We run visitor centres and showrooms, and want a robot hostess to greet guests, present exhibits and point the way. We need a life-size female android on a wheeled base, 40 a year, as a premium product.

1. Face, neck, forearms and hands must look and feel human at talking distance. The rest is smart white with black accents. Eye level: 1,500 to 1,900 mm.
2. It speaks, hears, sees and gestures. Our show files drive 38 axes: 2 wheels, waist, 6 in each arm, 5 digits in each hand, 3 in the neck and 10 in the face.
3. Each hand holds 0.2 kg.
4. It rolls at 0.4 m/s or more, and takes door ramps of 3 degrees.
5. It runs three hours on a charge at 24 V and 140 W on average. Our chargers give 10 A through a two-pole plug.
6. A button, a lost radio signal, or a touch at front or rear stops it within 250 mm, also when its supply fails. No raised arm may then fall on a guest.
7. With its arms down it fits our crates, 700 wide, 780 long and 2,050 mm high inside. It weighs at most 65 kg.
8. Battery, electronics, covers and skins are changed on site with hand tools, with the figure standing.
9. It works indoors, in the dry, with an attendant near.
10. The maker is a small robot builder that mills, turns, welds, prints, paints, moulds rubber and assembles electronics. Its regular suppliers offer castings, forgings, injection moulding, extrusions, sheet metal, gears, springs and circuit boards.

# The design

**What the figure asks of the base**

The loads are small, but they sit high. I plan on 59 kg, or 579 N. Most of that belongs in the base, so the battery lies flat between base plate and deck, where a 58 mm pack fits a 61 mm space.

The base tips before the legs yield, and that sets the structural load. With the front castors swung forward, their contacts lie 258 mm ahead of the leg tubes. Even with all the weight over the tubes, 579 N × 0.258 m / 1.49 m gives 100 N at the shoulders before it goes over.

**Keeping the driven wheels on the floor**

Two driven wheels between four castors can turn on the spot. Fixed wheels would fail at the ramp. At its foot the castors bridge up to 218 × 205 / 423 × tan 3° = 5.5 mm of air, and the wheels would spin.

So each 125 mm hub motor sits on a sprung arm that can drop 7.3 mm and rise 6.2 mm. At the foot of the ramp the spring still presses each wheel down with about 83 N. The climb asks 579 × sin 3° = 30 N, and each motor gives 5 N m / 0.0625 m = 80 N.

The wheel stands 56 mm outboard of the pivot block, so the pivot works in bending. A 10 mm shoulder screw sits 14 mm deep in a bored pilot. As the arm meets its bump stop, it sees (232 N × 56 − 132 N × 13.5) / 98 mm³ = 114 N/mm². With the whole weight on one wheel it is at most 579 × 56 / 98 = 331 N/mm², which a 12.9 screw bears. If the shoulder only butted on the block, the thinner thread neck would have to carry that.

**Legs that only stand**

The show files have no leg axes, so the legs are rigid. A single column is simpler, but the covers leave only 44 mm between the knees and it would show. Two 32 × 3 steel tubes hide inside the legs and carry the cables. The 100 N push bends each by 100 × 1.33 / 2 = 66 N m, or 36 N/mm². They are welded into sole flanges, and the slit pelvis plate clamps their tops.

Above the waist, two 5 mm aluminium plates, 76 mm apart, form an open spine. Shoulder mounts, neck servos, converters and the hub board screw to it.

**Arms: where to spend on brakes**

I take an arm as 2.5 kg, centred 0.25 m out. Held level with its payload it asks 6.1 + 1.0 = 7.1 N m of the shoulder. Waist and shoulders get bought 15 N m modules with strain-wave gear, crossed-roller bearing and brake. Two hundred a year don't justify a gearbox of our own.

The same module is 56 mm across, and the elbow is a 51 mm round. The elbow therefore uses a bus servo of 2.4 N m, without a brake, and so does the upper-arm twist. The forearm, taken as 0.7 kg at 0.2 m, asks 1.4 + 0.5 = 1.9 N m.

The shoulder module's own 30 N m peak governs the plate that carries the upper arm, although the drivers are set lower. Where it stands free, at its 2.5 mm holes, it sees 30,000 × 6 / (29.5 × 5²) = 244 N/mm², so plate and shoulder link are 7075-T6.

The upper arm's shaft runs in two bearings 25 mm apart, so that its servo carries torque only. They bear about 840 N × 25 mm = 21 N m, less than a blocked arm can put there at the shoulder's peak. The drivers of pitch and roll are therefore limited to 14 N m each, which together give 14 × √2 = 19.8 N m. A 3 mm spring pin joins shaft and hub: 6 N m across 10 mm puts 600 N on each shear plane.

**Fingers, neck and face**

A servo in each finger fails on size: its 8 × 17 mm section needs an 18.8 mm round, and the finger is 15.2 mm. Five micro servos in the forearm pull steel tendons instead, and elastic cords open the fingers. A drum gives 0.3 N m / 6.6 mm = 45 N at its peak, and 0.12 N m / 6.6 mm = 18 N for long.

For nod and tilt, a servo on each axis would work alone with 2.4 N m. Two servos in the chest, with 22 mm cranks and push rods, share the nod: 2 × 109 N × 19 mm = 4.1 N m in the middle position. They also leave the neck free for cables. Yaw sits above, on a compact servo.

In the face, micro servos on two laser-cut plates, and one in the eye cradle, move eyes, lids and levers. The levers' ball ends snap into cups bonded to the skin. Four pairs of magnets hold the face, so it pulls off without tools.

**Skins and shells at forty a year**

Skin is silicone, pressed in moulds: 2.8 mm on the face and about 2 mm on forearms and palms. Painted resin would look right but feel hard.

The covers are doubly curved, with bosses and ribs inside. Injection moulds for dozens of shapes won't pay at this volume, and thermoformed sheet would need every boss glued in. They are printed in resin with 2.5 mm walls on body and legs, then sanded and painted. Seams keep the leg covers to about 310 mm for the printer. Each splits into front and back, to come off a standing figure. So does the elbow's cuff, which in one piece would need the hand off. The camera's bezel is ABS, because the camera warms it.

Flat plates are laser-cut. Parts with fitted bores are milled, and shafts are turned.

**Stopping, power and cables**

A 24 V, 20 Ah pack holds 480 Wh. Button and radio receiver open one contactor for wheels and figure. They also release a relay that lays resistors across the motor windings, so it brakes without supply. The computer stays on.

The bumpers float on rubber buffers. Their switches trip after 0.8 mm, at an estimated 130 N/mm × 0.8 = 104 N straight on, and stop it through the computer.

Power climbs the right leg and data the left. Both pass the waist module's 10 mm bore as cables of 4.8 and 4.5 mm. Slack loops lie in shoulders, upper arms, neck and skull.

**Building and opening it**

Wheel arms are built on the bench and go up under the base plate. Bumpers, deck, electronics and skirts follow, then tubes, pelvis, spine and neck. Body covers close before the arms and head go on. Two guides and a bar across its back hold the battery, as screws from below would need the base on blocks. It slides out at the back once rear panel and bar are off, and the other base electronics come out under the deck.

**Check against the brief**

- **1, look:** eyes at 1,711 mm, met. The fingers are bare resin, so their feel is missed. A pull-on silicone glove must cover fingers and palm; its drag on the tendons needs testing. At 16 mm spacing the fingers leave 16 − 15.2 = 0.8 mm for two layers of it, so they must be slimmer or stand further apart. The upper 70 mm of each forearm is a white resin cuff: missed, and it must get a skin too. The rest of the look and feel is to be tested.
- **2, axes:** 38, met. Cameras sit in the eyes, a microphone and loudspeaker in the chest.
- **3, payload:** met by the arm's joints on the assumed masses, with the elbow at 1.9 of 2.4 N m. The fingers' grip isn't shown. For long, the thumb's tip presses with 18 N × 3.8 mm / 71 mm = 1 N, less the cord's pull, which is too little to pinch 0.2 kg. Whether wrapped fingers hold it has to be worked out and tested; if not, the finger servos must be stronger.
- **4, rolling:** 460°/s gives 0.5 m/s, met. The ramp is met at foot and crest, 5.5 mm against 7.3 and 6.2.
- **5, running time:** 480 / 140 = 3.4 h, met on paper with a new pack. Three hours take 420 Wh, so it must be replaced once it holds less than 420 / 480 = 88 %. Charging takes about two hours at 10 A, through a two-pole socket whose pattern the buyer has yet to confirm.
- **6, stopping:** about 180 mm is estimated on the level, to be tested. The button sits 108 mm above the floor, where ISO 13850 asks for 0.6 to 1.7 m, so it must move up onto the figure's back. On a ramp it is missed: the resistors don't hold at standstill, so it can creep. Each hub motor needs a spring-applied brake that holds the permitted 65 kg, or 638 N: at least 638 × sin 3° × 0.0625 / 2 = 1.04 N m. It may widen the wheel. The bumpers ask for about 100 N, which is more than a touch: missed. A soft contact strip on each bar, in the stop button's circuit, must take over. Unlike the button it doesn't latch, so the contactor must stay open until the attendant resets it. Arms: missed below the shoulder. The shoulders' brakes must hold 7.1 N m, a figure that the module's maker has to confirm, and upper-arm twist and elbow can sink. Both servos need brakes that hold their rated 2.4 N m, as the forearm's 1.9 N m rests on assumed masses. They may thicken the elbow and push the twist servo down the arm.
- **7, crate and mass:** 606 × 671 × 1,829 mm over screw heads and wig, so the crate is met as drawn. The mass is open: the 59 kg is an estimate, to be weighed, and leaves 65 − 59 = 6 kg for the brakes, outriggers and strips still to come.
- **8, service:** met for the battery, and for the electronics and covers above the deck. Missed for base electronics and skirts: their screws enter from below, so the base must stand on blocks. It could topple there, so they must go in from the front, sides and rear. Skins are met in part: the forearm's must stretch over the hand, the neck's needs the head off, and the hand's comes only with its palm, whose tendons must be threaded again. Neck and forearm skins need a hidden slit that fastens, as the forearm's holds by its stretch, and the glove must replace the hand's.
- **9, surroundings:** met indoors only, as nothing is sealed against water.
- **Volume and price:** the processes suit 40 a year. Not costed.

Weak spots remain. With the rear castors swung forward, a push from the front of about 579 × 0.165 / 1.49 = 64 N at the shoulders tips it backward. With the castors swung inward, 579 × 0.162 / 1.49 = 63 N sideways leans it onto one driven wheel's stop, and little more tips it over. So the attendant matters. The castors must stand further out, on outriggers that fold in for the crate. The bumpers must stay outermost, and so move in and out with them; the push to withstand, the legs' load from it, and the wheel arms' longer travel have to be worked out. The bumpers give only 5 mm, far less than the stopping distance, so the ranging sensors must slow it first. Four of them look backward from the rear skirts, as the bumper there gives no more.

Not yet in the model that follows:

- **Holding up its release:** brakes, a stop button within reach, contact strips with their reset, outriggers, screws from outside instead of below for skirts and base electronics.
- **Due before delivery:** glove and room for it between the fingers, slit skins, skin on the forearm cuffs.

design.py (build123d, millimetres) builds the pieces and their assembly, and ends with product, the parts list, where each made piece names the folder of its shop programs. Its other words: bodies: what moves as one, the first standing still; joins: how the copies of a body hold; joints: a tree, each at 0 in the pose drawn; stops: copies that meet at the end of a range; loops: pins that close a linkage; couples: gears, screws, belts and cables; rolls: how it runs on the floor; springs: their two ends; cables: drawn only; order: each copy with the way it comes from, and how far; show: about six seconds of the product at work; along: threaded on before the wire is fixed; yearly: how many are made in a year; spec: the ratings, loads, sizes and flows of such a product; drives: what moves each axis; tools: tool points with their payload. Part 1 of 6:

FILE: design.py
"""Presenter android on a wheeled base: 38 driven axes. It faces -y, and its left is +x."""

import math
import re
from collections import defaultdict
from contextlib import contextmanager
from dataclasses import dataclass
from functools import cache
from itertools import accumulate

from build123d import *


# ---------------------------------------------------------------- Main sizes
FIGURE_Y = 40  # leg tubes and waist axis, behind the wheel axle
LEG_X = 75
SOLE_Z, SHOE_Z, ANKLE_Z, KNEE_SEAM_Z, THIGH_SEAM_Z = 160, 170, 322, 618, 925  # the seams part the legs' covers for the printer
WAIST_Z, RIB_Z = 1150, 1275  # the turning seam, and the chest cover's lower edge
SHOULDER_X, SHOULDER_Y, SHOULDER_Z = 158, 20, 1488
UPPER_ARM, FOREARM, PALM = 235, 215, 84
NECK_Y, NECK_Z, NECK_R = 25, 1592, 46
EYE_X, EYE_Y, EYE_Z, EYE_R = 32, -73, 1711, 12
WALL, ARM_WALL, SEAM, GLUE = 2.5, 2, 0.3, 0.1  # covers
GROOVE_DEPTH = 0.8
BOSS_D, BOSS_SEAT, TAPPING, TAPPING_L, PILOT = 11, 4, 3.5, 13, 2.7  # covers are screwed on from behind or below

WAIST_TURN, HEAD_TURN = -27, -5
POSE = {
    1: {"pitch": 44, "roll": 22, "twist": 9, "elbow": 68, "forearm": 10, "wrist": -13, "curl": 7, "thumb": 25},
    -1: {"pitch": -1, "roll": 13, "twist": -8, "elbow": 6, "forearm": 16, "wrist": 0, "curl": 7, "thumb": 0},
}
SIDES = {1: "left", -1: "right"}

# Threads: coarse pitch and clearance hole; cap screw heads (ISO 4762) and their keys
PITCH = {2: 0.4, 2.5: 0.45, 3: 0.5, 4: 0.7, 5: 0.8, 6: 1, 8: 1.25}
CLEAR = {2: 2.4, 2.5: 2.9, 3: 3.4, 4: 4.5, 5: 5.5, 6: 6.6, 8: 9}
HEAD_D = {2: 3.8, 2.5: 4.5, 3: 5.5, 4: 7, 5: 8.5, 6: 10, 8: 13}
KEY = {2: 1.5, 2.5: 2, 3: 2.5, 4: 3, 5: 4, 6: 5, 8: 6}
PIN, PIN_TIGHT, PIN_FREE = 2, 1.95, 2.2  # small pivots in printed pieces
CROSS_PIN, CROSS_PIN_WALL, CROSS_PIN_SLOT = 3, 0.6, 0.36  # spring pins ISO 8752 as fitted, in drilled holes of their size

X, Y, Z = Vector(1, 0, 0), Vector(0, 1, 0), Vector(0, 0, 1)
ADD, CUT, KEEP = Mode.ADD, Mode.SUBTRACT, Mode.INTERSECT
BOTH = (1, -1)
FAR = 2000


# ---------------------------------------------------------------- Sketches and features
def polar(r, degrees):
    return r * math.cos(math.radians(degrees)), r * math.sin(math.radians(degrees))


def bolt_circle(d, count, start=0):
    return [polar(d / 2, start + 360 * k / count) for k in range(count)]


def grid(us, vs):
    return [(u, v) for u in us for v in vs]


def both(v):
    return -v, v


def symmetric(half):
    """The whole outline from its half on the +u side."""
    return [*half, *((-p[0], *p[1:]) for p in reversed(half) if p[0])]


def outline(corners, r=0):
    """A face through corners (u, v) or (u, v, radius)."""
    at, ends, edges = [Vector(c[0], c[1]) for c in corners], [], []
    for k, p in enumerate(at):
        radius = corners[k][2] if len(corners[k]) > 2 else r
        a, b = (at[k - 1] - p).normalized(), (at[(k + 1) % len(at)] - p).normalized()
        half = math.radians(a.get_angle(b)) / 2
        back = radius / math.tan(half)
        ends.append((p + a * back, p + (a + b).normalized() * (radius / math.sin(half) - radius) if back > 1e-6 else None, p + b * back))
    for (start, middle, end), following in zip(ends, ends[1:] + ends[:1]):
        if middle is not None:
            edges.append(Edge.make_three_point_arc(start, middle, end))
        if (following[0] - end).length > 1e-6:
            edges.append(Edge.make_line(end, following[0]))
    return Face(Wire(edges))


def lobes(*circles):
    """The face that a band wraps round circles (u, v, r), listed anticlockwise."""
    ways, edges = [], []
    for a, b in zip(circles, circles[1:] + circles[:1]):
        ways.append(math.degrees(math.atan2(b[1] - a[1], b[0] - a[0]) - math.acos((a[2] - b[2]) / math.dist(a[:2], b[:2]))))
    on = lambda c, degrees: Vector(c[0], c[1]) + Vector(polar(c[2], degrees))
    for k, c in enumerate(circles):
        sweep = (ways[k] - ways[k - 1]) % 360
        edges.append(Edge.make_three_point_arc(on(c, ways[k - 1]), on(c, ways[k - 1] + sweep / 2), on(c, ways[k])))
        edges.append(Edge.make_line(on(c, ways[k]), on(circles[(k + 1) % len(circles)], ways[k])))
    return Face(Wire(edges))


def oblong(u, v, r=0):
    return outline([(min(u), min(v)), (max(u), min(v)), (max(u), max(v)), (min(u), max(v))], r)


def stripe(points, width):
    """A face of that width along a smooth line."""
    line = Edge.make_spline([Vector(p) for p in points])
    left, right = ([line @ (k / 12) + (line % (k / 12)).cross(Z) * (s * width / 2) for k in range(13)] for s in BOTH)
    return Face(Wire([Edge.make_spline(left), Edge.make_line(left[-1], right[-1]), Edge.make_spline(right[::-1]), Edge.make_line(right[0], left[0])]))


def prism(face, axis, span):
    """A sketch drawn out along an axis. Its (u, v) are (y, z) along X, (x, z) along Y and (x, y) along Z."""
    plane = Plane.YZ if axis == X else Plane.XZ if axis == Y else Plane.XY
    return Solid.extrude((plane * face).moved(Location(axis * min(span))), axis * (max(span) - min(span)))


def cuboid(x, y, z):
    return prism(oblong(x, y), Z, z)


def rod(at, way, d, length):
    return Solid.make_cylinder(d / 2, length, Plane(Vector(at), z_dir=way))


def ball(at, r):
    return Solid.make_sphere(r, Plane(Vector(at), z_dir=X))


def pad(face, axis, span, mode=ADD):
    """Extrudes a sketch in the piece at hand."""
    add(prism(face, axis, span), mode=mode)


def block(x, y, z, mode=ADD, r=0):
    pad(oblong(x, y, r), Z, z, mode)


def spin(profile, axis=Axis.Z, plane=Plane.XZ, mode=ADD):
    """Revolves a half section (radius, height) in the piece at hand."""
    revolve(plane * outline(profile), axis, mode=mode)


def spots(points, axis, level):
    """Points (u, v) of a sketch on a face across that axis."""
    return [Vector((level, u, v) if axis == X else (u, level, v) if axis == Y else (u, v, level)) for u, v in points]


def bosses(points, way, d, length, mode=ADD):
    add([rod(p, way, d, length) for p in points], mode=mode)


def holes(points, way, d, depth):
    bosses(points, way, d, depth, CUT)


def tapped(points, way, m, depth):
    """Blind threads, with the tap drill running four pitches deeper."""
    holes(points, way, m, depth)
    holes(points, way, m - PITCH[m], depth + 4 * PITCH[m])


def counterbored(points, way, m, sink, depth):
    holes(points, way, CLEAR[m], depth)
    holes(points, way, math.ceil(2 * HEAD_D[m] + 1) / 2, sink)


def mirrored(piece, plane=Plane.YZ):
    with BuildPart() as other:
        add(piece.mirror(plane))
    return other.part


# ---------------------------------------------------------------- Sculpted bodies
def flowing(rows):
    """A function from 0..1 to a row, on curves that pass through the rows and never overshoot them."""
    steps = [math.hypot(b[0] - a[0], max(abs(v - u) for u, v in zip(a[1:5], b[1:5]))) for a, b in zip(rows, rows[1:])]
    rates = [[(v - u) / h for u, v in zip(a, b)] for a, b, h in zip(rows, rows[1:], steps)]
    slopes = [rates[0], *([2 * p * q / (p + q) if p * q > 0 else 0 for p, q in zip(a, b)] for a, b in zip(rates, rates[1:])), rates[-1]]
    starts = [0, *accumulate(steps)]

    def row(f):
        k = max([0, *(i for i in range(len(steps)) if starts[i] <= f * starts[-1])])
        h = steps[k]
        t = (f * starts[-1] - starts[k]) / h
        return [(1 + 2 * t) * (1 - t) ** 2 * a + t * (1 - t) ** 2 * h * p + t * t * (3 - 2 * t) * b + t * t * (t - 1) * h * q for a, b, p, q in zip(rows[k], rows[k + 1], slopes[k], slopes[k + 1])]

    return row


def surface(rows, relief=None, crowd=0):
    """Points of a body through rows (z, x0, x1, y0, y1, fullness): f runs up it, t round it from the front (0) to the back (1 or -1)."""
    row = cache(flowing(rows))

    def point(f, t, inset=0):
        if inset:
            normal = (point(f, t + 0.004) - point(f, t - 0.004)).cross(point(f + 0.006, t) - point(f - 0.006, t)).normalized()
            return point(f, t) - normal * inset
        z, x0, x1, y0, y1, n = row(f)
        turn = math.pi * t - crowd * math.sin(math.pi * t)
        u, v = math.sin(turn), -math.cos(turn)
        r = (abs(u) ** n + abs(v) ** n) ** (-1 / n)
        p = Vector((x0 + x1 + (x1 - x0) * u * r) / 2, (y0 + y1 + (y1 - y0) * v * r) / 2, z)
        return relief(p, turn) if relief else p

    return point


@cache
def sculpt(rows, inset=0, relief=None, levels=24, around=10, crowd=0):
    """The loft through rows, set in by inset along its normals."""
    point, wires = surface(rows, relief, crowd), []
    for k in range(levels):
        f = k / (levels - 1)
        ring = [point(f, j / around, inset) for j in range(-around, around)]
        if k in (0, levels - 1):
            level = sum(p.Z for p in ring) / len(ring)
            ring = [Vector(p.X, p.Y, level) for p in ring]
        ring += ring[:2]
        back, front = ((ring[j + 1] - ring[j - 1]) * (2 / 3) - (ring[(j + 2) % (2 * around)] - ring[j - 2]) / 12 for j in (2 * around, around))
        halves = ((ring[: around + 1], (back, front)), (ring[around:-1], (front, back)))
        wires.append(Wire([Edge.make_spline(points, ways, parameters=list(range(around + 1)), scale=False) for points, ways in halves]))
    return Solid.make_loft(wires)


def centred(*rows):
    """Rows (z, half width, y0, y1, fullness) of a body that is symmetric about x = 0."""
    return tuple((z, -w, w, y0, y1, n) for z, w, y0, y1, n in rows)


def swell(p, x, z, wide, high):
    """A soft mound of height 1 about (x, z), and its twin about (-x, z)."""
    return sum(math.exp(-(((p.X - s * x) / wide) ** 2) - ((p.Z - z) / high) ** 2) for s in (BOTH if x else (1,)))


def between(low, high):
    return cuboid(both(FAR), both(FAR), (low, high))


def grooves(lines, width, span, floor, axis=Y):
    """Panel lines in the piece at hand: along lines as seen along the axis, down to the body floor."""
    for line in lines:
        add(prism(stripe(line, width), axis, span).cut(floor), mode=CUT)


def twins(*lines):
    return [[(s * p[0], *p[1:]) for p in line] for line in lines for s in BOTH]


# ---------------------------------------------------------------- The parts list, and where each copy goes
PIECES, PLACES, BODIES = {}, defaultdict(list), defaultdict(list)
JOINS, JOINTS, DRIVES, COUPLES, LOOPS, STOPS, SPRINGS, CABLES, TOOLS = ([] for _ in range(9))
STEPS = [[]]
ALUMINIUM, SHEET_ALUMINIUM, STRONG_ALUMINIUM, STEEL = "aluminium 6061-T6", "aluminium 5052-H32", "aluminium 7075-T6", "mild steel S235"
WHITE, BLACK, SKIN, GREY, TURQUOISE = "#f1efe8 paint", "#17171a paint", "#efc3a4 plastic", "#8b9097 paint", "#7fe6df plastic"


@dataclass(frozen=True)
class Link:
    """A body, and the frame in which its pieces are laid out."""

    name: str
    frame: Location

    def moved(self, place):
        return Link(self.name, self.frame * place)

    def named(self, name):
        return Link(name, self.frame)

    def point(self, p):
        return list((self.frame * Location(Vector(p))).position)

    def way(self, d):
        return list((self.frame * Location(Vector(d).normalized())).position - self.frame.position)


def made(material, finish, *names, **more):
    for name in names:
        PIECES[name] = {"folder": re.sub(r"\W+", "_", name.lower()), "material": material, "finish": finish, **more}


def bought(name, sold_as, material, finish, grams, threads=(), **more):
    """threads: (points, way, size, depth) of its tapped holes."""
    listed = [{"male": False, "d": m, "pitch": PITCH[m], "from": list(p), "to": list(p + way * depth)} for points, way, m, depth in threads for p in points]
    PIECES[name] = {"bought": sold_as, "material": material, "finish": finish, "grams": grams, **({"threads": listed} if listed else {}), **more}


def male(d, pitch, start, end):
    return [{"male": True, "d": d, "pitch": pitch, "from": [0, 0, start], "to": [0, 0, end]}]


def seat(at, up=Z, ahead=None):
    """A place with its z along up, and its y along ahead."""
    return (Plane(Vector(at), z_dir=up) if ahead is None else Plane(Vector(at), x_dir=Vector(ahead).cross(up), z_dir=up)).location


def place(name, link, at=Location()):
    PLACES[name].append(link.frame * at)
    BODIES[link.name].append(f"{name}-{len(PLACES[name])}")
    return BODIES[link.name][-1]


def step(copies, link, way, travel=60, **more):
    """Copies come in from way; a list of moves is a path from their place outward."""
    how = {"path": [[v * Vector(m).length for v in link.way(m)] for m in way]} if isinstance(way, list) else {"from": link.way(way), "travel": travel}
    STEPS[-1].append({"put": list(copies), **how, **more})


def put(name, link, at=Location(), way=Z, travel=60, **joined):
    """One copy and its step; joined names what it is glued, pressed or welded to."""
    copy = place(name, link, at)
    step([copy], link, way, travel)
    JOINS.extend([copy, other, how] for how, other in joined.items())
    return copy


@contextmanager
def aside(name, link, way, travel=80):
    """What is built on the bench first, and goes in as one."""
    STEPS.append([])
    yield
    steps = STEPS.pop()
    STEPS[-1].append({"group": name, "steps": steps})
    step([f"@{name}"], link, way, travel)


SCREW_KINDS = {"Cap screw": "ISO4762 M", "Pan screw": "ISO7045 M", "Button screw": "ISO7380 M", "Tapping screw": "TAPPING "}


def screws(size, length, link, points, way, kind="Cap screw", lock="thread lock"):
    """Screws whose heads bear at points, driven along way. All but those of the covers and the battery's bar are locked."""
    name = f"{kind} {SCREW_KINDS[kind].split(' ')[1]}{size}x{length}" + (f", {lock}" if lock and kind != "Tapping screw" else "")
    PIECES[name] = {"bought": f"{SCREW_KINDS[kind]}{size}x{length}"}
    copies = [place(name, link, seat(p, -way)) for p in points]
    step(copies, link, -way, length + 2)
    return copies


def dowel(d, length, link, middle, way, into, travel=0, path=None):
    """A ground pin in metal; the small ones, which sit in printed pieces, are knurled."""
    name = f"{'Knurled' if d == PIN else 'Dowel'} pin {d}x{length}"
    if d == PIN:
        bought(name, f"knurled hinge pin {d} x {length}", "stainless steel", "steel", round(0.025 * length, 2))
    else:
        PIECES[name] = {"bought": f"ISO2338 {d}x{length}"}
    pin = put(name, link, seat(Vector(middle) - way * (length / 2), way), path or way, travel or length + 6)
    JOINS.extend([pin, other, "press"] for other in into)
    return pin


def cross_pin(length, link, middle, way, into, travel=0):
    """A spring pin across a shaft along z, with its slot in the line of the torque's load."""
    name = f"Spring pin {CROSS_PIN}x{length}"
    bought(name, f"slotted spring pin ISO 8752 {CROSS_PIN} x {length}, heavy duty, 6.32 kN", "spring steel", "blackened steel", round(0.033 * length, 2), flexible=True)
    pin = put(name, link, seat(Vector(middle) - way * (length / 2), way, way.cross(Z)), way, travel or length + 6)
    JOINS.extend([pin, other, "press"] for other in into)


def hinge(name, on, moves, at, axis, posed=0, limits=None, **more):
    """A joint."""
    span = {"range": [v - posed for v in limits]} if limits else {}
    JOINTS.append({"name": name, "type": "hinge", "on": on.name, "moves": moves, "at": on.point(at), "axis": on.way(axis), **span, **more})
    return on.moved(Pos(Vector(at)) * Location((0, 0, 0), axis, posed) * Pos(-Vector(at))).named(moves)


def cable(d, finish, *runs):
    """runs: a link, then points on it, and so on. A point may carry its direction: (point, direction). Several finishes: cores side by side."""
    stops = []
    for item in runs:
        if isinstance(item, Link):
            link = item
        else:
            at, way = item if len(item if isinstance(item, tuple) else "xyz") == 2 else (item, None)
            stops.append((link.name, link.point(at), way and link.way(way)))
    through = []
    for k, (body, at, way) in enumerate(stops):
        near = [Vector(stops[j][1]) for j in (max(k - 1, 0), k, min(k + 1, len(stops) - 1))]
        along = sum(((b - a).normalized() for a, b in zip(near, near[1:]) if a != b), Vector()).normalized()
        through.append([body, at, way or [round(v, 4) for v in along]])
    cores, across = [finish] if isinstance(finish, str) else finish, [Plane((0, 0, 0), z_dir=through[0][2]).x_dir]
    for _, _, way in through:
        square = across[-1] - Vector(way) * across[-1].dot(Vector(way))
        across.append(square.normalized() if square.length > 0.2 else Plane((0, 0, 0), z_dir=way).x_dir)
    for k, core in enumerate(cores):
        beside = d * (k - (len(cores) - 1) / 2)
        CABLES.append({"d": d, "finish": core, "through": [[body, [round(v, 3) for v in Vector(at) + side * beside], way] for (body, at, way), side in zip(through, across[1:])]})


def copies(name, piece):
    return [at * piece for at in PLACES[name]]


BASE = Link("base", Location())
BODIES[BASE.name] = []


# ---------------------------------------------------------------- The skin: rows of z, x0, x1, y0, y1
LEG_ROWS = (  # the left leg, about the figure's axis
    (315, 41, 110, -39, 38, 2.2), (350, 42, 111, -37, 38, 2.2), (403, 39, 117, -38, 46, 2.2), (457, 35, 124, -42, 58, 2.2),
    (510, 30, 131, -46, 70, 2.2), (564, 27, 134, -50, 72, 2.2), (617, 26, 129, -54, 60, 2.3), (680, 22, 124, -61, 52, 2.4),
    (751, 26, 129, -62, 58, 2.3), (804, 27, 135, -68, 64, 2.2), (858, 23, 144, -76, 72, 2.2), (911, 18, 156, -82, 82, 2.2),
    (964, 14, 165, -84, 94, 2.2), (1005, 14, 165, -81, 102, 2.2), (1050, 18, 158, -73, 98, 2.2), (1090, 26, 147, -58, 78, 2.2),
    (1120, 44, 124, -34, 44, 2),
)
TRUNK_ROWS = centred(
    (968, 30, -42, 50, 3), (978, 42, -62, 68, 2.8), (1005, 70, -80, 88, 2.6), (1045, 112, -90, 100, 2.4), (1080, 142, -93, 102, 2.3),
    (1105, 147, -92, 98, 2.3), (1128, 141, -90, 92, 2.3), (1152, 129, -87, 84, 2.3),
)
SHOE_ROWS = (  # about the leg tube
    (167, -44, 44, -168, 60, 2.7), (186, -45, 45, -169, 60, 2.7), (205, -44, 44, -163, 59, 2.6), (222, -41, 42, -138, 57, 2.5),
    (242, -37, 39, -98, 53, 2.4), (268, -35, 37, -66, 47, 2.3), (298, -35, 37, -47, 41, 2.2), (326, -35, 36, -40, 39, 2.2),
)
BELLY_ROWS = centred(
    (1148, 134, -94, 90, 2.3), (1158, 133, -93, 89, 2.3), (1170, 125, -89, 85, 2.3), (1180, 126, -90, 85, 2.3), (1203, 117, -86, 80, 2.3),
    (1216, 110, -83, 76, 2.3), (1226, 112, -85, 77, 2.3), (1250, 106, -82, 75, 2.3), (1280, 106, -83, 76, 2.3),
)
CHEST_ROWS = centred(
    (1270, 113, -89, 82, 2.3), (1310, 116, -91, 87, 2.4), (1345, 123, -91, 93, 2.5), (1390, 125, -88, 100, 2.6), (1440, 120, -77, 104, 3.1),
    (1480, 115, -62, 101, 4.2), (1508, 115, -46, 93, 4.4), (1527, 109, -28, 81, 3.4), (1539, 78, -14, 69, 2.5), (1547, 30, 6, 44, 2),
)
BUST = {"x": 63, "z": 1383, "r": 62, "below": 52, "above": 78, "high": 36}
COLLAR_ROWS = centred((1512, 62, -36, 86, 2), (1535, 55, -29, 80, 2), (1555, 51, -26, 76, 2), (1576, 50, -25, 75, 2))
HEAD_ROWS = centred(  # about the neck's axis
    (1597, 10, -82, -64, 2), (1601, 19, -89, -46, 2), (1611, 33, -93, -12, 2), (1625, 47, -95, 24, 2), (1645, 60, -96, 48, 2.1),
    (1668, 68, -96, 63, 2.3), (1690, 71, -94, 73, 2.5), (1711, 72, -92, 78, 2.6), (1735, 72, -93, 81, 2.6), (1760, 69, -89, 78, 2.4),
    (1785, 57, -75, 66, 2.2), (1802, 39, -53, 46, 2), (1811, 15, -22, 16, 2),
)
FEATURES = (  # mounds of the face: x, z, width, height, how far forward
    (0, 1673, 9.5, 8.5, 11), (0, 1687, 8, 13, 6), (0, 1705, 8, 14, 2), (10, 1669, 6.5, 6, 4),  # nose tip, ridge, root, wings
    (6, 1650, 11, 5, 3.6), (0, 1639, 14, 5.5, 6), (0, 1628, 18, 6, -1), (0, 1612, 16, 11, 2),  # lips, fold, chin
    (38, 1674, 22, 22, 4), (30, 1731, 20, 7, 1.5), (18, 1712, 8, 9, -2),  # cheeks, brows, eye corners
)
WIG_ROWS = centred(
    (1540, 112, -62, 104, 2.4), (1556, 99, -66, 99, 2.4), (1590, 93, -76, 97, 2.4), (1640, 96, -90, 99, 2.4), (1700, 99, -101, 101, 2.4),
    (1745, 96, -106, 101, 2.3), (1785, 80, -94, 88, 2.1), (1812, 54, -66, 62, 2), (1826, 25, -32, 30, 2), (1829, 8, -11, 9, 2),
)
CAP_ROWS = centred(  # about the shoulder's centre
    (-80, 40, -42, 39.5, 2.2), (-45, 41, -43, 42, 2.2), (-10, 42, -44, 44, 2.2), (0, 42, -44, 44, 2.2), (14, 39.5, -42.5, 42.5, 2.2),
    (27, 32, -36, 36, 2.1), (37, 20, -24, 24, 2), (41.5, 6, -8, 8, 2),
)
UPPER_ARM_ROWS = centred((-238, 36, -28.5, 31, 2.5), (-200, 36, -28.5, 33, 2.3), (-165, 38, -35, 36, 2.1), (-120, 39, -39, 39, 2), (-73, 39, -39, 39, 2))
CUFF_ROWS = centred((-73, 37, -34, 36, 2.1), (-45, 37, -29, 35, 2.3), (3, 36, -28.5, 31, 2.5))  # about the elbow
FOREARM_ROWS = centred((-214, 24.5, -19, 19, 2.4), (-190, 24.5, -20, 20, 2.4), (-160, 27, -23.5, 23.5, 2.3), (-130, 30, -27.5, 27.5, 2.2), (-100, 34, -32, 32, 2.1), (-67, 35, -33.5, 33.5, 2))
HAND_ROWS = (  # the left hand about the wrist: palm toward +y, thumb toward -x
    (-84, -34, 33, -9.5, 9.5, 3.6), (-68, -35, 34, -12, 12, 3.2), (-48, -36, 33, -13.5, 15.5, 2.8), (-30, -31, 28, -14.5, 16, 2.6),
    (-16, -24.5, 23.5, -15, 15.5, 2.5), (-6, -22, 22, -15.5, 15.5, 2.5), (0, -22, 22, -16, 16, 2.5), (5, -21, 21, -15.2, 15.2, 2.5),
)


def bust(p, turn):
    """Raises the breasts on the front of the chest."""
    high = (p.Z - BUST["z"]) / (BUST["above"] if p.Z > BUST["z"] else BUST["below"])
    rises = [1 - ((p.X - s * BUST["x"]) / BUST["r"]) ** 2 - high**2 for s in BOTH]
    soft = sum(rise + math.hypot(rise, 0.2) for rise in rises) / 2
    return p - Y * (BUST["high"] * soft * (1.45 - 0.45 * soft) * min(max(3 * math.cos(turn), 0), 1))


def features(p, turn):
    """Raises nose, lips, cheeks and chin."""
    return p - Y * (sum(out * swell(p, *mound) for *mound, out in FEATURES) * (math.cos(turn) > 0))


def locks(p, turn):
    """Parts the hair into locks that run down from the crown."""
    wave = 1 + 0.011 * math.cos(15 * turn) + 0.006 * math.cos(7 * turn + p.Z / 60)
    return Vector(p.X * wave, p.Y * wave, p.Z)


def leg_body(inset=0):
    return sculpt(LEG_ROWS, inset, levels=36)


def trunk_body(inset=0):
    return sculpt(TRUNK_ROWS, inset, levels=20, around=12)


def belly_body(inset=0):
    return sculpt(BELLY_ROWS, inset, levels=28, around=12)


def chest_body(inset=0):
    return sculpt(CHEST_ROWS, inset, bust, 44, 26, 0.4)


def head_body(inset=0):
    return sculpt(HEAD_ROWS, inset, levels=30, around=12)


def face_body(inset=0):
    return sculpt(HEAD_ROWS, inset, features, 84, 26, 0.75)


# ---------------------------------------------------------------- Screws, pins and bearings
BEARING_BORE, BEARING_D, BEARING_W = 10, 19, 5  # 6800
BEARING_RINGS = (12.9, 13.1)  # where the inner ring ends and the outer one with its balls begins
PIECES["Bearing inner ring"] = {"bought": "BEARING 6800"}
PIECES["Bearing outer ring"] = {"bought": "BEARING 6800"}
LINK_PIN = {"length": 4, "head": 3.5, "high": 1.3}
bought("Link pin", "round-head grooved pin ISO 8746 2 x 4", "steel", "zinc steel", 0.15)
STANDOFF_AF = {3: 5.5, 4: 7}
CLINCH = {3: (6.3, 1.5, 4.2), 6: (11, 4, 8.7)}  # self-clinching nuts: body, its height, shank
CLINCH_SHANK = 0.9


def standoff(m, length):
    name = f"Standoff M{m}x{length}"
    bought(name, f"hexagon standoff M{m} x {length}, female at both ends", "brass", "brass", round(0.016 * m * m * length, 1), [([Vector()], Z, m, length)])
    return name


def clinch_nut(m, link, at, way, sheet, path):
    """Its body stands on the sheet at that point, along way."""
    PIECES.setdefault(f"Clinch nut M{m}", {"bought": f"CLINCH M{m}"})
    put(f"Clinch nut M{m}", link, seat(at, way), path, press=sheet)


def line_hole(d, link, at, way, wall, length=4):
    """A bush in a cable's hole, with its flange on the face at that point."""
    bought(f"Cable bush {d}x{length}", f"push-in cable bush {d} x {length}", "tpe", "black rubber", round(0.006 * d * length + 0.1, 1))
    put(f"Cable bush {d}x{length}", link, seat(at, way), way, length + 2, press=wall)


def hexagon(af):
    return outline(bolt_circle(af / math.cos(math.pi / 6), 6))


def make_cap_screw(m, length):
    r, tip = HEAD_D[m] / 2, 0.6 * PITCH[m]
    with BuildPart() as screw:
        spin([(0, -length), (m / 2 - tip, -length), (m / 2, tip - length), (m / 2, 0), (r, 0), (r, 0.9 * m), (r - 0.1 * m, m), (0, m)])
        pad(hexagon(KEY[m]), Z, (0.45 * m, m), CUT)
    return screw.part


def make_button_screw(m, length):
    r, high, tip = 0.95 * m, 0.55 * m, 0.6 * PITCH[m]
    with BuildPart() as screw:
        spin([(0, -length), (m / 2 - tip, -length), (m / 2, tip - length), (m / 2, 0), (r, 0), (r, 0.15 * high), (0.8 * r, 0.62 * high), (0.42 * r, high), (0, high)])
        pad(hexagon(0.62 * m), Z, (0.3 * high, high), CUT)
    return screw.part


def make_pan_screw(m, length, point=None):
    r, high, point = m if point is None else 0.95 * m, 0.8 * m, point or 0.6 * PITCH[m]
    with BuildPart() as screw:
        spin([(0, -length), (max(m / 2 - point, 0.2), -length), (m / 2, point - length), (m / 2, 0), (r, 0), (r, 0.45 * high), (0.6 * r, high), (0, high)])
        for wide, narrow in ((0.5 * m, 0.1 * m), (0.1 * m, 0.5 * m)):
            block(both(wide), both(narrow), (0.4 * high, high), CUT)
    return screw.part


def make_tapping_screw(d, length):
    return make_pan_screw(d, length, 0.8 * d)


def make_dowel_pin(d, length, edge=0):
    r, edge = d / 2, edge or d / 10
    with BuildPart() as pin:
        spin([(0, 0), (r - edge, 0), (r, edge), (r, length - edge), (r - edge, length), (0, length)])
    return pin.part


def make_knurled_pin(d, length):
    return make_dowel_pin(d, length, 0.3)


def make_spring_pin(length):
    r, wall = CROSS_PIN / 2, CROSS_PIN_WALL
    with BuildPart() as pin:
        spin([(r - wall, 0), (r - wall / 2, 0), (r, wall), (r, length - wall), (r - wall / 2, length), (r - wall, length)])
        block(both(CROSS_PIN_SLOT / 2), (-CROSS_PIN, 0), (0, length), CUT)
    return pin.part


def make_link_pin():
    length, r, high = LINK_PIN["length"], LINK_PIN["head"] / 2, LINK_PIN["high"]
    with BuildPart() as pin:
        spin([(0, -length), (PIN / 2, -length), (PIN / 2, 0), (r, 0), (0.7 * r, 0.75 * high), (0, high)])
    return pin.part


def make_standoff(m, length):
    with BuildPart() as pillar:
        pad(hexagon(STANDOFF_AF[m]), Z, (0, length))
        holes([Vector()], Z, m, length)
    return pillar.part


def make_clinch_nut(m):
    body, high, shank = CLINCH[m]
    with BuildPart() as nut:
        spin([(m / 2, -CLINCH_SHANK), (shank / 2, -CLINCH_SHANK), (shank / 2, 0), (body / 2, 0), (body / 2, high), (m / 2, high)])
    return nut.part


def make_ring(bore, d, length):
    with BuildPart() as ring:
        spin([(bore / 2, 0), (d / 2, 0), (d / 2, length), (bore / 2, length)])
    return ring.part


def make_cable_bush(d, length):
    r, bore = d / 2 + 0.15, d / 2 - 0.9
    with BuildPart() as bush:
        spin([(bore, -length), (r - 0.5, -length), (r, 1 - length), (r, 0), (r + 1.2, 0), (r + 1.2, 1.2), (bore, 1.2, 0.8)])
    return bush.part


def make_bearing_inner_ring():
    return make_ring(BEARING_BORE, BEARING_RINGS[0], BEARING_W)


def make_bearing_outer_ring():
    return make_ring(BEARING_RINGS[1], BEARING_D, BEARING_W)


# ---------------------------------------------------------------- Joint modules: waist and shoulders
MODULE_D, MODULE_L, MODULE_CAP_D, MODULE_CAP_L = 56, 44, 48, 8
MODULE_PILOT, MODULE_PILOT_L, MODULE_OUT_D, MODULE_OUT, MODULE_BEARING_L = 38, 2, 34, 9, 8
MODULE_TUBE, MODULE_BORE, MODULE_SEAT, MODULE_WALL = 14, 10, 38.04, 5
MODULE_BOLTS, MODULE_OUT_BOLTS = bolt_circle(48, 6, 30), bolt_circle(24, 6, 30)
MODULE_THREADS = [(spots(MODULE_BOLTS, Z, 0), -Z, 3, 7)]
MODULE_OUT_THREADS = [(spots(MODULE_OUT_BOLTS, Z, MODULE_OUT), -Z, 3, 7)]
MODULE = "joint module actuator 56 x 53, 24 V 60 W frameless brushless motor, strain wave gear 100:1, crossed roller bearing, brake, absolute encoder, CAN driver, 15 N m"
bought("Joint module case", MODULE, "aluminium", BLACK, 380, MODULE_THREADS)
bought("Joint module output", MODULE, "steel", "steel", 110, MODULE_OUT_THREADS)


def threads_in(listed):
    for points, way, m, depth in listed:
        holes(points, way, m, depth)


def make_joint_module_case():
    r, cap, step_z, bore, tube = MODULE_D / 2, MODULE_CAP_D / 2, MODULE_CAP_L - MODULE_L, MODULE_OUT_D / 2 + 0.1, MODULE_TUBE / 2 + 0.1
    with BuildPart() as case:
        spin([(tube, -MODULE_L), (cap - 1, -MODULE_L), (cap, 1 - MODULE_L), (cap, step_z), (r - 1, step_z), (r, step_z + 1), (r, 0), (MODULE_PILOT / 2, 0),
              (MODULE_PILOT / 2, MODULE_PILOT_L - 0.4), (MODULE_PILOT / 2 - 0.4, MODULE_PILOT_L), (bore, MODULE_PILOT_L), (bore, -MODULE_BEARING_L), (tube, -MODULE_BEARING_L)])
        threads_in(MODULE_THREADS)
        for s in BOTH:  # supply and bus sockets, in and out
            block((s * 12, s * 18), both(6), (-MODULE_L, 5 - MODULE_L), CUT)
    return case.part


def make_joint_module_output():
    r, tube, bore = MODULE_OUT_D / 2, MODULE_TUBE / 2, MODULE_BORE / 2
    with BuildPart() as output:
        spin([(bore, -MODULE_L), (tube, -MODULE_L), (tube, 0.1 - MODULE_BEARING_L), (r, 0.1 - MODULE_BEARING_L), (r, MODULE_OUT - 0.5), (r - 0.5, MODULE_OUT), (bore, MODULE_OUT)])
        threads_in(MODULE_OUT_THREADS)
    return output.part


# ---------------------------------------------------------------- Bus servos: axis z through the middle, horn up, long end toward +y
@dataclass(frozen=True)
class Servo:
    name: str
    wide: float
    near: float
    far: float
    thick: float
    proud: float  # horn and idler, above the case
    m: float
    face_holes: tuple
    side_holes: tuple

    @property
    def horn(self):
        return self.thick / 2 + self.proud

    @property
    def threads(self):
        faces = [(spots(self.face_holes, Z, s * self.thick / 2), -s * Z, self.m, 5) for s in BOTH]
        return faces + [(spots(self.side_holes, X, s * self.wide / 2), -s * X, self.m, 4.5) for s in BOTH]


HORN_D, HORN_BOLTS, HORN_ROOM, SERVO_SHAFT = 20, bolt_circle(16, 4, 45), 22, 10
BUS = Servo("Bus servo", 28.5, 11.25, 35.25, 34, 2, 2.5, tuple(grid(both(11), (-8, 22))), tuple(grid((18, 30), both(7.5))))
COMPACT = Servo("Compact servo", 20, 10, 24, 23, 2.5, 2, tuple(grid(both(7.5), (12.5, 21))), tuple(grid((14.5, 20.5), both(4.5))))
for _servo, _sold_as, _grams in (
    (BUS, "bus servo 46.5 x 28.5 x 34, 24 V brushless, steel gears 353:1, 12-bit magnetic encoder, RS-485, 6 N m", 100),
    (COMPACT, "bus servo 34 x 20 x 23, 12 V coreless, steel gears 250:1, 12-bit magnetic encoder, RS-485, 1.5 N m", 36),
):
    bought(f"{_servo.name} case", _sold_as, "aluminium", BLACK, 0.8 * _grams, _servo.threads)
    bought(f"{_servo.name} output", _sold_as, "aluminium", "aluminium", 0.2 * _grams, [(spots(HORN_BOLTS, Z, s * _servo.horn), -s * Z, 2, 4.5) for s in BOTH])


def bus_servo_case(servo, nose_r):
    half = servo.thick / 2
    with BuildPart() as case:
        pad(outline(symmetric([(servo.wide / 2, -servo.near, nose_r), (servo.wide / 2, servo.far, 1.5)])), Z, both(half))
        holes([Vector(0, 0, -half)], Z, SERVO_SHAFT + 0.2, servo.thick)
        for s in BOTH:
            holes([Vector(0, 0, s * half)], -s * Z, HORN_D + 0.4, 3.2)
            block((s * 1, s * 8), (servo.far - 3, servo.far), both(2), CUT)  # bus sockets, in and out
        threads_in(servo.threads)
    return case.part


def bus_servo_output(servo):
    r, inner = HORN_D / 2, servo.thick / 2 - 3.1
    with BuildPart() as output:
        spin([(0, -servo.horn), (r, -servo.horn), (r, -inner), (SERVO_SHAFT / 2, -inner), (SERVO_SHAFT / 2, inner), (r, inner), (r, servo.horn), (0, servo.horn)])
        for s in BOTH:
            holes(spots(HORN_BOLTS, Z, s * servo.horn), -s * Z, 2, 4.5)
    return output.part


def make_bus_servo_case():
    return bus_servo_case(BUS, 1.5)


def make_bus_servo_output():
    return bus_servo_output(BUS)


def make_compact_servo_case():
    return bus_servo_case(COMPACT, COMPACT.near - 0.2)


def make_compact_servo_output():
    return bus_servo_output(COMPACT)


# ---------------------------------------------------------------- Micro servos: fingers and face. The ears lie on z = 0
MICRO_W, MICRO_NEAR, MICRO_FAR, MICRO_DOWN, MICRO_UP, MICRO_EAR_T, MICRO_EAR_L = 8, 5.75, 17.75, 11.5, 5.5, 1.2, 4.5
MICRO_HOLES = ((0, -8), (0, 20))
SPLINE_D, SPLINE_ROOT, SPLINE_TEETH, SPLINE_TOP = 4, 3.5, 15, 8.5
HUB_Z, HUB_D = (6, 10), 8  # of drums, cranks and levers on the spline
MICRO = "micro servo 23.5 x 8 x 17, 6 V, steel gears, potentiometer, 270 deg, 0.36 N m"
bought("Micro servo case", MICRO, "aluminium", BLACK, 8.5)
bought("Micro servo output", MICRO, "steel", "steel", 0.5, [([Vector(0, 0, SPLINE_TOP)], -Z, 2, 4.5)])


def spline():
    return outline([polar((SPLINE_ROOT if k % 2 else SPLINE_D) / 2, 180 * k / SPLINE_TEETH) for k in range(2 * SPLINE_TEETH)])


def micro_window():
    return oblong(both(MICRO_W / 2 + 0.25), (-MICRO_NEAR - 0.25, MICRO_FAR + 0.25), 1.1)


def make_micro_servo_case():
    with BuildPart() as case:
        block(both(MICRO_W / 2), (-MICRO_NEAR, MICRO_FAR), (-MICRO_DOWN, MICRO_UP), r=1.2)
        block(both(MICRO_W / 2 - 1.2), (-MICRO_NEAR - MICRO_EAR_L, MICRO_FAR + MICRO_EAR_L), (0, MICRO_EAR_T), r=1.2)
        holes(spots(MICRO_HOLES, Z, 0), Z, 2.2, MICRO_EAR_T)
        holes([Vector(0, 0, MICRO_UP)], -Z, SPLINE_D + 0.2, 3)
    return case.part


def make_micro_servo_output():
    with BuildPart() as output:
        bosses([Vector(0, 0, MICRO_UP - 2.9)], Z, SPLINE_D, 3.2)
        pad(spline(), Z, (MICRO_UP, SPLINE_TOP))
        holes([Vector(0, 0, SPLINE_TOP)], -Z, 2, 4.5)
    return output.part


def splined_bore():
    """In the piece at hand, which sits on a micro servo."""
    pad(spline(), Z, (HUB_Z[0], SPLINE_TOP), CUT)
    holes([Vector(0, 0, HUB_Z[0])], Z, CLEAR[2], HUB_Z[1])


def drive(joint, unit, fixed, moving, at, rated, peak, speed, way=None, travel=60, **more):
    """Sets a motor's case on one link and its output on the next. It comes from way, or else from behind."""
    # The drivers keep the ranges, from their encoders or potentiometers; the waist alone has stop pins as well
    pair = [place(f"{unit} case", fixed, at), place(f"{unit} output", moving, at)]
    step(pair, *((fixed, way) if way else (fixed.moved(at), -Z)), travel)
    DRIVES.append({"joint": joint, "by": pair, "rated": rated, "peak": peak, "speed": speed, **more})
    return pair


def micro_drive(joint, fixed, moving, at, arm, turned=0, speed=300, screw=(2, 4, "Pan screw"), **more):
    """A micro servo in its window, and the drum, crank or lever on its spline."""
    case, shaft = fixed.moved(at), moving.moved(at * Rot(0, 0, turned))
    pair = [place("Micro servo case", case), place("Micro servo output", shaft)]
    step(pair, case, Z, 20)
    DRIVES.append({"joint": joint, "by": pair, "rated": 0.12, "peak": 0.3, "speed": speed, **more})
    screws(*screw[:2], case, spots(MICRO_HOLES, Z, MICRO_EAR_T), -Z, screw[2])
    copy = put(arm, shaft, travel=6)
    screws(2, 5, shaft, [Vector(0, 0, HUB_Z[1])], -Z, "Pan screw")
    return copy


MODULE_RATING = {"rated": 15, "peak": 30, "brake": True}
SHOULDER_RATING = {**MODULE_RATING, "rated": 14, "peak": 14}  # the drivers' limit: pitch and roll together put 20 N m on the upper arm's bearings
BUS_RATING = {"rated": 2.4, "peak": 6}
COMPACT_RATING = {"rated": 0.6, "peak": 1.5}


# ---------------------------------------------------------------- Twist units: a shaft on a servo's horn runs in two bearings. z = 0 is the horn's face
SHAFT_FLANGE, SHAFT_COLLAR, SHAFT_COLLAR_D, SHAFT_L, SHAFT_PIN_Z = 3, 5.5, 11.6, 34, 26
HOUSING_LIP, END_PLAY = 0.9, 0.1  # a pull on the limb goes through collar and bearings into the lip
HOUSING_TOP = SHAFT_COLLAR + 2 * BEARING_W + END_PLAY + HOUSING_LIP
TWIST_HUB_Z = (HOUSING_TOP + 0.5, SHAFT_L + 1)
SHAFT_SEAT, BEARING_SEAT, SEAT_MOUTH = 10.02, 19.02, SHAFT_COLLAR - 0.3
BEARING_SPREAD = {BUS: 20, COMPACT: 0}  # the upper arm's bearings stand apart: 20 N m asks 800 N of each, and they bear 840
HOUSING_SCREW = {BUS: (25, 17), COMPACT: (20, 3.5)}  # length, and how deep the head is sunk
made("stainless steel 303", "steel", "Twist shaft")
made("alloy steel 42CrMo4", "blackened steel", "Arm shaft")
bought("Bearing spacer", f"steel spacer sleeve 10.2 x 12.5 x {BEARING_SPREAD[BUS]}", "steel", "steel", 6)


def twist_shaft_profile(servo):
    r, end = BEARING_BORE / 2, SHAFT_L + BEARING_SPREAD[servo]
    return [(0, 0), (HORN_D / 2 + 0.5, 0), (HORN_D / 2 + 0.5, SHAFT_FLANGE), (SHAFT_COLLAR_D / 2, SHAFT_FLANGE), (SHAFT_COLLAR_D / 2, SHAFT_COLLAR), (r, SHAFT_COLLAR), (r, end - 0.5), (r - 0.5, end), (0, end)]


def twist_shaft(servo):
    with BuildPart() as shaft:
        spin(twist_shaft_profile(servo))
        holes(spots(HORN_BOLTS, Z, 0), Z, CLEAR[2], SHAFT_FLANGE)
        holes([Vector(-BEARING_BORE, 0, SHAFT_PIN_Z + BEARING_SPREAD[servo])], X, CROSS_PIN, 2 * BEARING_BORE)
    return shaft.part


def make_twist_shaft():
    return twist_shaft(COMPACT)


def make_arm_shaft():
    return twist_shaft(BUS)


def make_bearing_spacer():
    return make_ring(BEARING_BORE + 0.2, 12.5, BEARING_SPREAD[BUS])


def bore_with_lead_in(at, way, d, depth, lead=0.5):
    """A fitted bore in the piece at hand."""
    add(Solid.make_cone(d / 2 + lead, d / 2, lead, Plane(Vector(at), z_dir=way)), mode=CUT)
    holes([at], way, d, depth)


def housing_top(servo):
    return HOUSING_TOP + BEARING_SPREAD[servo]


def housing_bores(servo):
    top = housing_top(servo)
    holes([Vector(0, 0, -servo.proud)], Z, HORN_ROOM, SEAT_MOUTH + servo.proud)
    holes([Vector()], Z, BEARING_D - 2, top)
    bore_with_lead_in((0, 0, SEAT_MOUTH), Z, BEARING_SEAT, top - HOUSING_LIP - SEAT_MOUTH, 0.3)
    counterbored(spots(servo.face_holes, Z, top), -Z, servo.m, HOUSING_SCREW[servo][1], top + servo.proud)


def hub_bores(wide):
    bore_with_lead_in((0, 0, TWIST_HUB_Z[0]), Z, SHAFT_SEAT, TWIST_HUB_Z[1] - TWIST_HUB_Z[0] + 0.5)
    holes([Vector(-wide / 2, 0, SHAFT_PIN_Z)], X, CROSS_PIN, wide)


def twist_unit(servo, housing, fixed, moving):
    """Shaft, bearings and housing on a servo; both links have their origin on the horn's face."""
    spread, (length, sink) = BEARING_SPREAD[servo], HOUSING_SCREW[servo]
    shaft = put("Arm shaft" if spread else "Twist shaft", moving, travel=20)
    screws(2, 6, moving, spots(HORN_BOLTS, Z, SHAFT_FLANGE), -Z)
    outer_rings = []
    for k, z in enumerate((SHAFT_COLLAR, SHAFT_COLLAR + BEARING_W + spread)):
        if k and spread:
            put("Bearing spacer", moving, Pos(0, 0, z - spread), travel=30 + spread)
        inner, outer = place("Bearing inner ring", moving, Pos(0, 0, z)), place("Bearing outer ring", fixed, Pos(0, 0, z))
        step([inner, outer], fixed, Z, 35 + spread)
        JOINS.append([inner, shaft, "press"])
        outer_rings.append(outer)
    case = put(housing, fixed, travel=45 + spread)
    JOINS.extend([ring, case, "glue"] for ring in outer_rings)  # low-strength retaining compound, from which the housing can be drawn
    screws(servo.m, length, fixed, spots(servo.face_holes, Z, housing_top(servo) - sink), -Z)
    return shaft


def pinned_hub(name, moving, shaft, way=X):
    hub = put(name, moving, travel=25)
    cross_pin(20, moving, (0, 0, SHAFT_PIN_Z), way, [hub, shaft])
    return hub


# ---------------------------------------------------------------- Boards, bare
BOARD_T = 1.6
SERVO_BOARD, SERVO_BOARD_HOLES = (20, 98), ((0, -45), (0, 45))
HUB_BOARD, HUB_BOARD_HOLES = (100, 70), tuple(grid(both(45), both(30)))
POWER_BOARD, POWER_BOARD_HOLES = (90, 110), tuple(grid(both(39), both(49)))
made("FR4", "green plastic", "Servo board", "Hub board", "Power board")


def bare_board(size, points, d):
    with BuildPart() as board:
        block(both(size[0] / 2), both(size[1] / 2), (0, BOARD_T), r=2)
        holes(spots(points, Z, 0), Z, d, BOARD_T)
    return board.part


def make_servo_board():
    return bare_board(SERVO_BOARD, SERVO_BOARD_HOLES, 2.2)


def make_hub_board():
    return bare_board(HUB_BOARD, HUB_BOARD_HOLES, 3.2)


def make_power_board():
    return bare_board(POWER_BOARD, POWER_BOARD_HOLES, 3.2)


def on_standoffs(name, face, points, length, plate, thick):
    """A board or speaker on standoffs; face has its origin on the plate, which is that thick."""
    step([place(standoff(3, length), face, Pos(*p)) for p in points], face, Z, 20)
    screws(3, 10 if plate + length > 13 else 8, face, spots(points, Z, -plate), Z)
    copy = put(name, face, Pos(0, 0, length), travel=25)
    screws(3, 5 if length < 10 else 8, face, spots(points, Z, length + thick), -Z, "Button screw")
    return copy


# ---------------------------------------------------------------- Castors, stop button and pivot screw, from their data sheets
SWIVEL_CASTOR_PLATE_D = 50  # wheel diameter
SWIVEL_CASTOR_PLATE_W = 20  # tread width
SWIVEL_CASTOR_PLATE_H = 70  # total height, floor to plate top
SWIVEL_CASTOR_PLATE_PL = 60  # plate length
SWIVEL_CASTOR_PLATE_PW = 60  # plate width
SWIVEL_CASTOR_PLATE_PT = 2  # plate thickness
SWIVEL_CASTOR_PLATE_HX = 48  # bolt holes apart, along the plate's length
SWIVEL_CASTOR_PLATE_HY = 48  # bolt holes apart, along its width
SWIVEL_CASTOR_PLATE_HOLE = 6.2  # bolt hole
SWIVEL_CASTOR_PLATE_OFF = 23  # axle behind the swivel axis
SWIVEL_CASTOR_PLATE_HUB = 25  # hub length, between the fork's legs
SWIVEL_CASTOR_PLATE_AXLE = 6  # axle bolt
SWIVEL_CASTOR_PLATE_T = 2  # fork sheet thickness
SWIVEL_CASTOR_PLATE_RACE = 40  # diameter of the swivel bearing
SWIVEL_CASTOR_PLATE_RH = 8  # height of the swivel bearing


def make_swivel_castor_plate_plate():
    with BuildPart() as plate:
        with Locations((0, 0, -SWIVEL_CASTOR_PLATE_PT / 2)):
            Box(SWIVEL_CASTOR_PLATE_PL, SWIVEL_CASTOR_PLATE_PW, SWIVEL_CASTOR_PLATE_PT)
        fillet(plate.edges().filter_by(Axis.Z), 2.5 * SWIVEL_CASTOR_PLATE_PT)
        with GridLocations(SWIVEL_CASTOR_PLATE_HX, SWIVEL_CASTOR_PLATE_HY, 2, 2):
            Hole(SWIVEL_CASTOR_PLATE_HOLE / 2)
        with Locations((0, 0, -SWIVEL_CASTOR_PLATE_PT)):  # upper ball race
            Cone(0.36 * SWIVEL_CASTOR_PLATE_RACE, 0.46 * SWIVEL_CASTOR_PLATE_RACE, 0.45 * SWIVEL_CASTOR_PLATE_RH, rotation=(180, 0, 0), align=(Align.CENTER, Align.CENTER, Align.MIN))
        floor = SWIVEL_CASTOR_PLATE_PT + SWIVEL_CASTOR_PLATE_RH + SWIVEL_CASTOR_PLATE_T
        with Locations((0, 0, -floor / 2 - 0.2)):  # king pin, riveted under the fork
            Cylinder(SWIVEL_CASTOR_PLATE_AXLE / 2 + 1, floor + 0.4 - SWIVEL_CASTOR_PLATE_PT)
        with Locations((0, 0, -floor - 0.2)):
            Cone(0.8 * SWIVEL_CASTOR_PLATE_AXLE + 1, 0.6 * SWIVEL_CASTOR_PLATE_AXLE, 0.3 * SWIVEL_CASTOR_PLATE_AXLE, rotation=(180, 0, 0), align=(Align.CENTER, Align.CENTER, Align.MIN))
        Cylinder(0.8 * SWIVEL_CASTOR_PLATE_AXLE, SWIVEL_CASTOR_PLATE_PT, mode=Mode.SUBTRACT)  # the pin's head lies sunk in the plate
    return plate.part

def make_swivel_castor_plate_fork():
    top, axle = -SWIVEL_CASTOR_PLATE_PT - SWIVEL_CASTOR_PLATE_RH, SWIVEL_CASTOR_PLATE_D / 2 - SWIVEL_CASTOR_PLATE_H
    with BuildPart() as fork:
        with BuildSketch(Plane.YZ):  # bent sheet: a crown and two legs
            with Locations((0, top - SWIVEL_CASTOR_PLATE_H)):
                RectangleRounded(SWIVEL_CASTOR_PLATE_HUB + 2 * SWIVEL_CASTOR_PLATE_T, 2 * SWIVEL_CASTOR_PLATE_H, 2.5 * SWIVEL_CASTOR_PLATE_T)
                RectangleRounded(SWIVEL_CASTOR_PLATE_HUB, 2 * SWIVEL_CASTOR_PLATE_H - 2 * SWIVEL_CASTOR_PLATE_T, 1.5 * SWIVEL_CASTOR_PLATE_T, mode=Mode.SUBTRACT)
        extrude(amount=2 * SWIVEL_CASTOR_PLATE_D, both=True)
        with BuildSketch(Plane.XZ):  # outline from the side
            with Locations((-SWIVEL_CASTOR_PLATE_OFF, axle)):
                Circle(1.3 * SWIVEL_CASTOR_PLATE_AXLE)
            with Locations((0, top - SWIVEL_CASTOR_PLATE_RH / 2)):
                Rectangle(SWIVEL_CASTOR_PLATE_RACE, SWIVEL_CASTOR_PLATE_RH)
            make_hull()
        extrude(amount=SWIVEL_CASTOR_PLATE_D, both=True, mode=Mode.INTERSECT)
        with Locations((0, 0, top)):  # lower ball race
            Cone(SWIVEL_CASTOR_PLATE_RACE / 2, 0.46 * SWIVEL_CASTOR_PLATE_RACE, 0.5 * SWIVEL_CASTOR_PLATE_RH, align=(Align.CENTER, Align.CENTER, Align.MIN))
        with Locations((0, 0, top)):
            Cylinder(SWIVEL_CASTOR_PLATE_AXLE / 2 + 1.1, 3 * SWIVEL_CASTOR_PLATE_RH, mode=Mode.SUBTRACT)
        with Locations(Location((-SWIVEL_CASTOR_PLATE_OFF, 0, axle), (90, 0, 0))):
            Cylinder(SWIVEL_CASTOR_PLATE_AXLE / 2, SWIVEL_CASTOR_PLATE_HUB + 2 * SWIVEL_CASTOR_PLATE_T + 1.6 * SWIVEL_CASTOR_PLATE_AXLE)
        for side in (-1, 1):  # bolt head and nut
            with BuildSketch(Plane((-SWIVEL_CASTOR_PLATE_OFF, side * (SWIVEL_CASTOR_PLATE_HUB / 2 + SWIVEL_CASTOR_PLATE_T), axle), (1, 0, 0), (0, side, 0))):
                RegularPolygon(0.8 * SWIVEL_CASTOR_PLATE_AXLE, 6, major_radius=False)
            extrude(amount=0.65 * SWIVEL_CASTOR_PLATE_AXLE)
    return fork.part


def make_swivel_castor_plate_wheel():
    with BuildPart() as wheel:
        with Locations(Location((-SWIVEL_CASTOR_PLATE_OFF, 0, SWIVEL_CASTOR_PLATE_D / 2 - SWIVEL_CASTOR_PLATE_H), (90, 0, 0))):
            Cylinder(SWIVEL_CASTOR_PLATE_D / 2, SWIVEL_CASTOR_PLATE_W)
        fillet(wheel.edges().filter_by(GeomType.CIRCLE), 0.16 * SWIVEL_CASTOR_PLATE_W)
        for side in (-1, 1):
            with Locations(Location((-SWIVEL_CASTOR_PLATE_OFF, side * SWIVEL_CASTOR_PLATE_W / 2, SWIVEL_CASTOR_PLATE_D / 2 - SWIVEL_CASTOR_PLATE_H), (90, 0, 0))):
                Cylinder(0.38 * SWIVEL_CASTOR_PLATE_D, 0.06 * SWIVEL_CASTOR_PLATE_W, mode=Mode.SUBTRACT)  # the rim lies in from the tread
                Cylinder(0.33 * SWIVEL_CASTOR_PLATE_D, 0.6 * SWIVEL_CASTOR_PLATE_W, mode=Mode.SUBTRACT)
        with Locations(Location((-SWIVEL_CASTOR_PLATE_OFF, 0, SWIVEL_CASTOR_PLATE_D / 2 - SWIVEL_CASTOR_PLATE_H), (90, 0, 0))):
            Cylinder(0.9 * SWIVEL_CASTOR_PLATE_AXLE + 2, SWIVEL_CASTOR_PLATE_HUB - 0.4)
            Cylinder(SWIVEL_CASTOR_PLATE_AXLE / 2 + 0.1, 2 * SWIVEL_CASTOR_PLATE_HUB, mode=Mode.SUBTRACT)
    return wheel.part


EMERGENCY_STOP_D = 22  # threaded body in the hole
EMERGENCY_STOP_COLLAR = 29.5  # collar diameter
EMERGENCY_STOP_COLLAR_H = 11  # collar height
EMERGENCY_STOP_HEAD = 40  # mushroom head diameter
EMERGENCY_STOP_HEAD_H = 19  # head height
EMERGENCY_STOP_RISE = 39  # head's top above the panel, without a key
EMERGENCY_STOP_TRAVEL = 5  # travel to the latch
EMERGENCY_STOP_KEY_D = 0  # lock barrel in the head, 0 for twist release
EMERGENCY_STOP_PANEL = 2  # panel thickness that it is drawn for
EMERGENCY_STOP_MAX_PANEL = 5  # thickest panel
EMERGENCY_STOP_NUT = 29  # fixing ring diameter
EMERGENCY_STOP_NUT_H = 6  # fixing ring height
EMERGENCY_STOP_DEEP = 47  # depth behind the panel's front, without solder tabs
EMERGENCY_STOP_BLOCK_W = 10  # width of one contact block
EMERGENCY_STOP_BLOCK_L = 38  # length of the contact blocks
EMERGENCY_STOP_BLOCKS = 2  # contact blocks side by side
EMERGENCY_STOP_SCREW = 5.5  # head of a terminal screw, turned from behind (0: solder tabs)
EMERGENCY_STOP_TERM_W = 0  # solder tab's width (0: screw terminals)
EMERGENCY_STOP_TERM_T = 0  # solder tab's thickness
EMERGENCY_STOP_TERM_L = 0  # solder tab's length


def make_emergency_stop_body():
    with BuildPart() as body:
        Cylinder(EMERGENCY_STOP_COLLAR / 2, EMERGENCY_STOP_COLLAR_H, align=(Align.CENTER, Align.CENTER, Align.MIN))
        fillet(body.edges().group_by(Axis.Z)[-1], 1.2)
        Cylinder(EMERGENCY_STOP_D / 2, EMERGENCY_STOP_MAX_PANEL + EMERGENCY_STOP_NUT_H + 2, rotation=(180, 0, 0), align=(Align.CENTER, Align.CENTER, Align.MIN))
        with Locations((0, 0, EMERGENCY_STOP_COLLAR_H)):
            Cylinder(0.41 * EMERGENCY_STOP_D + 0.15, 2 * EMERGENCY_STOP_TRAVEL + 2, mode=Mode.SUBTRACT)  # the head's stem slides here
    return body.part


def make_emergency_stop_head():
    with BuildPart() as head:
        with Locations((0, 0, EMERGENCY_STOP_RISE - EMERGENCY_STOP_HEAD_H / 2)):
            Cylinder(EMERGENCY_STOP_HEAD / 2, EMERGENCY_STOP_HEAD_H)
        fillet(head.edges().group_by(Axis.Z)[-1], 0.5 * EMERGENCY_STOP_HEAD_H)
        fillet(head.edges().group_by(Axis.Z)[0], 1.5)
        with Locations((0, 0, EMERGENCY_STOP_COLLAR_H - 0.8)):
            Cylinder(0.41 * EMERGENCY_STOP_D, EMERGENCY_STOP_RISE - EMERGENCY_STOP_COLLAR_H - 2, align=(Align.CENTER, Align.CENTER, Align.MIN))
        if EMERGENCY_STOP_KEY_D:
            with Locations((0, 0, EMERGENCY_STOP_RISE - 1)):
                Cylinder(EMERGENCY_STOP_KEY_D / 2, 5, align=(Align.CENTER, Align.CENTER, Align.MIN))
            with Locations((0, 0, EMERGENCY_STOP_RISE + 4)):
                Box(2, 0.55 * EMERGENCY_STOP_KEY_D, 6, mode=Mode.SUBTRACT)  # keyway
        else:
            with BuildSketch(Plane.XY.offset(EMERGENCY_STOP_RISE)):  # arrows that show the way to turn
                for a in (0, 120, 240):
                    SlotArc(CenterArc((0, 0), 0.19 * EMERGENCY_STOP_HEAD, a, 60), 0.035 * EMERGENCY_STOP_HEAD)
                    with Locations(Location((0.19 * EMERGENCY_STOP_HEAD * math.cos(math.radians(a)), 0.19 * EMERGENCY_STOP_HEAD * math.sin(math.radians(a)), 0), (0, 0, a + 30))):
                        RegularPolygon(0.07 * EMERGENCY_STOP_HEAD, 3)
            extrude(amount=-0.7, mode=Mode.SUBTRACT)
    return head.part


def make_emergency_stop_nut():
    with BuildPart() as nut:
        with Locations((0, 0, -EMERGENCY_STOP_PANEL - EMERGENCY_STOP_NUT_H / 2)):
            Cylinder(EMERGENCY_STOP_NUT / 2, EMERGENCY_STOP_NUT_H)
            with PolarLocations(EMERGENCY_STOP_NUT / 2, 12):
                Cylinder(0.05 * EMERGENCY_STOP_NUT, EMERGENCY_STOP_NUT_H, mode=Mode.SUBTRACT)
            Cylinder(EMERGENCY_STOP_D / 2, EMERGENCY_STOP_NUT_H, mode=Mode.SUBTRACT)
    return nut.part
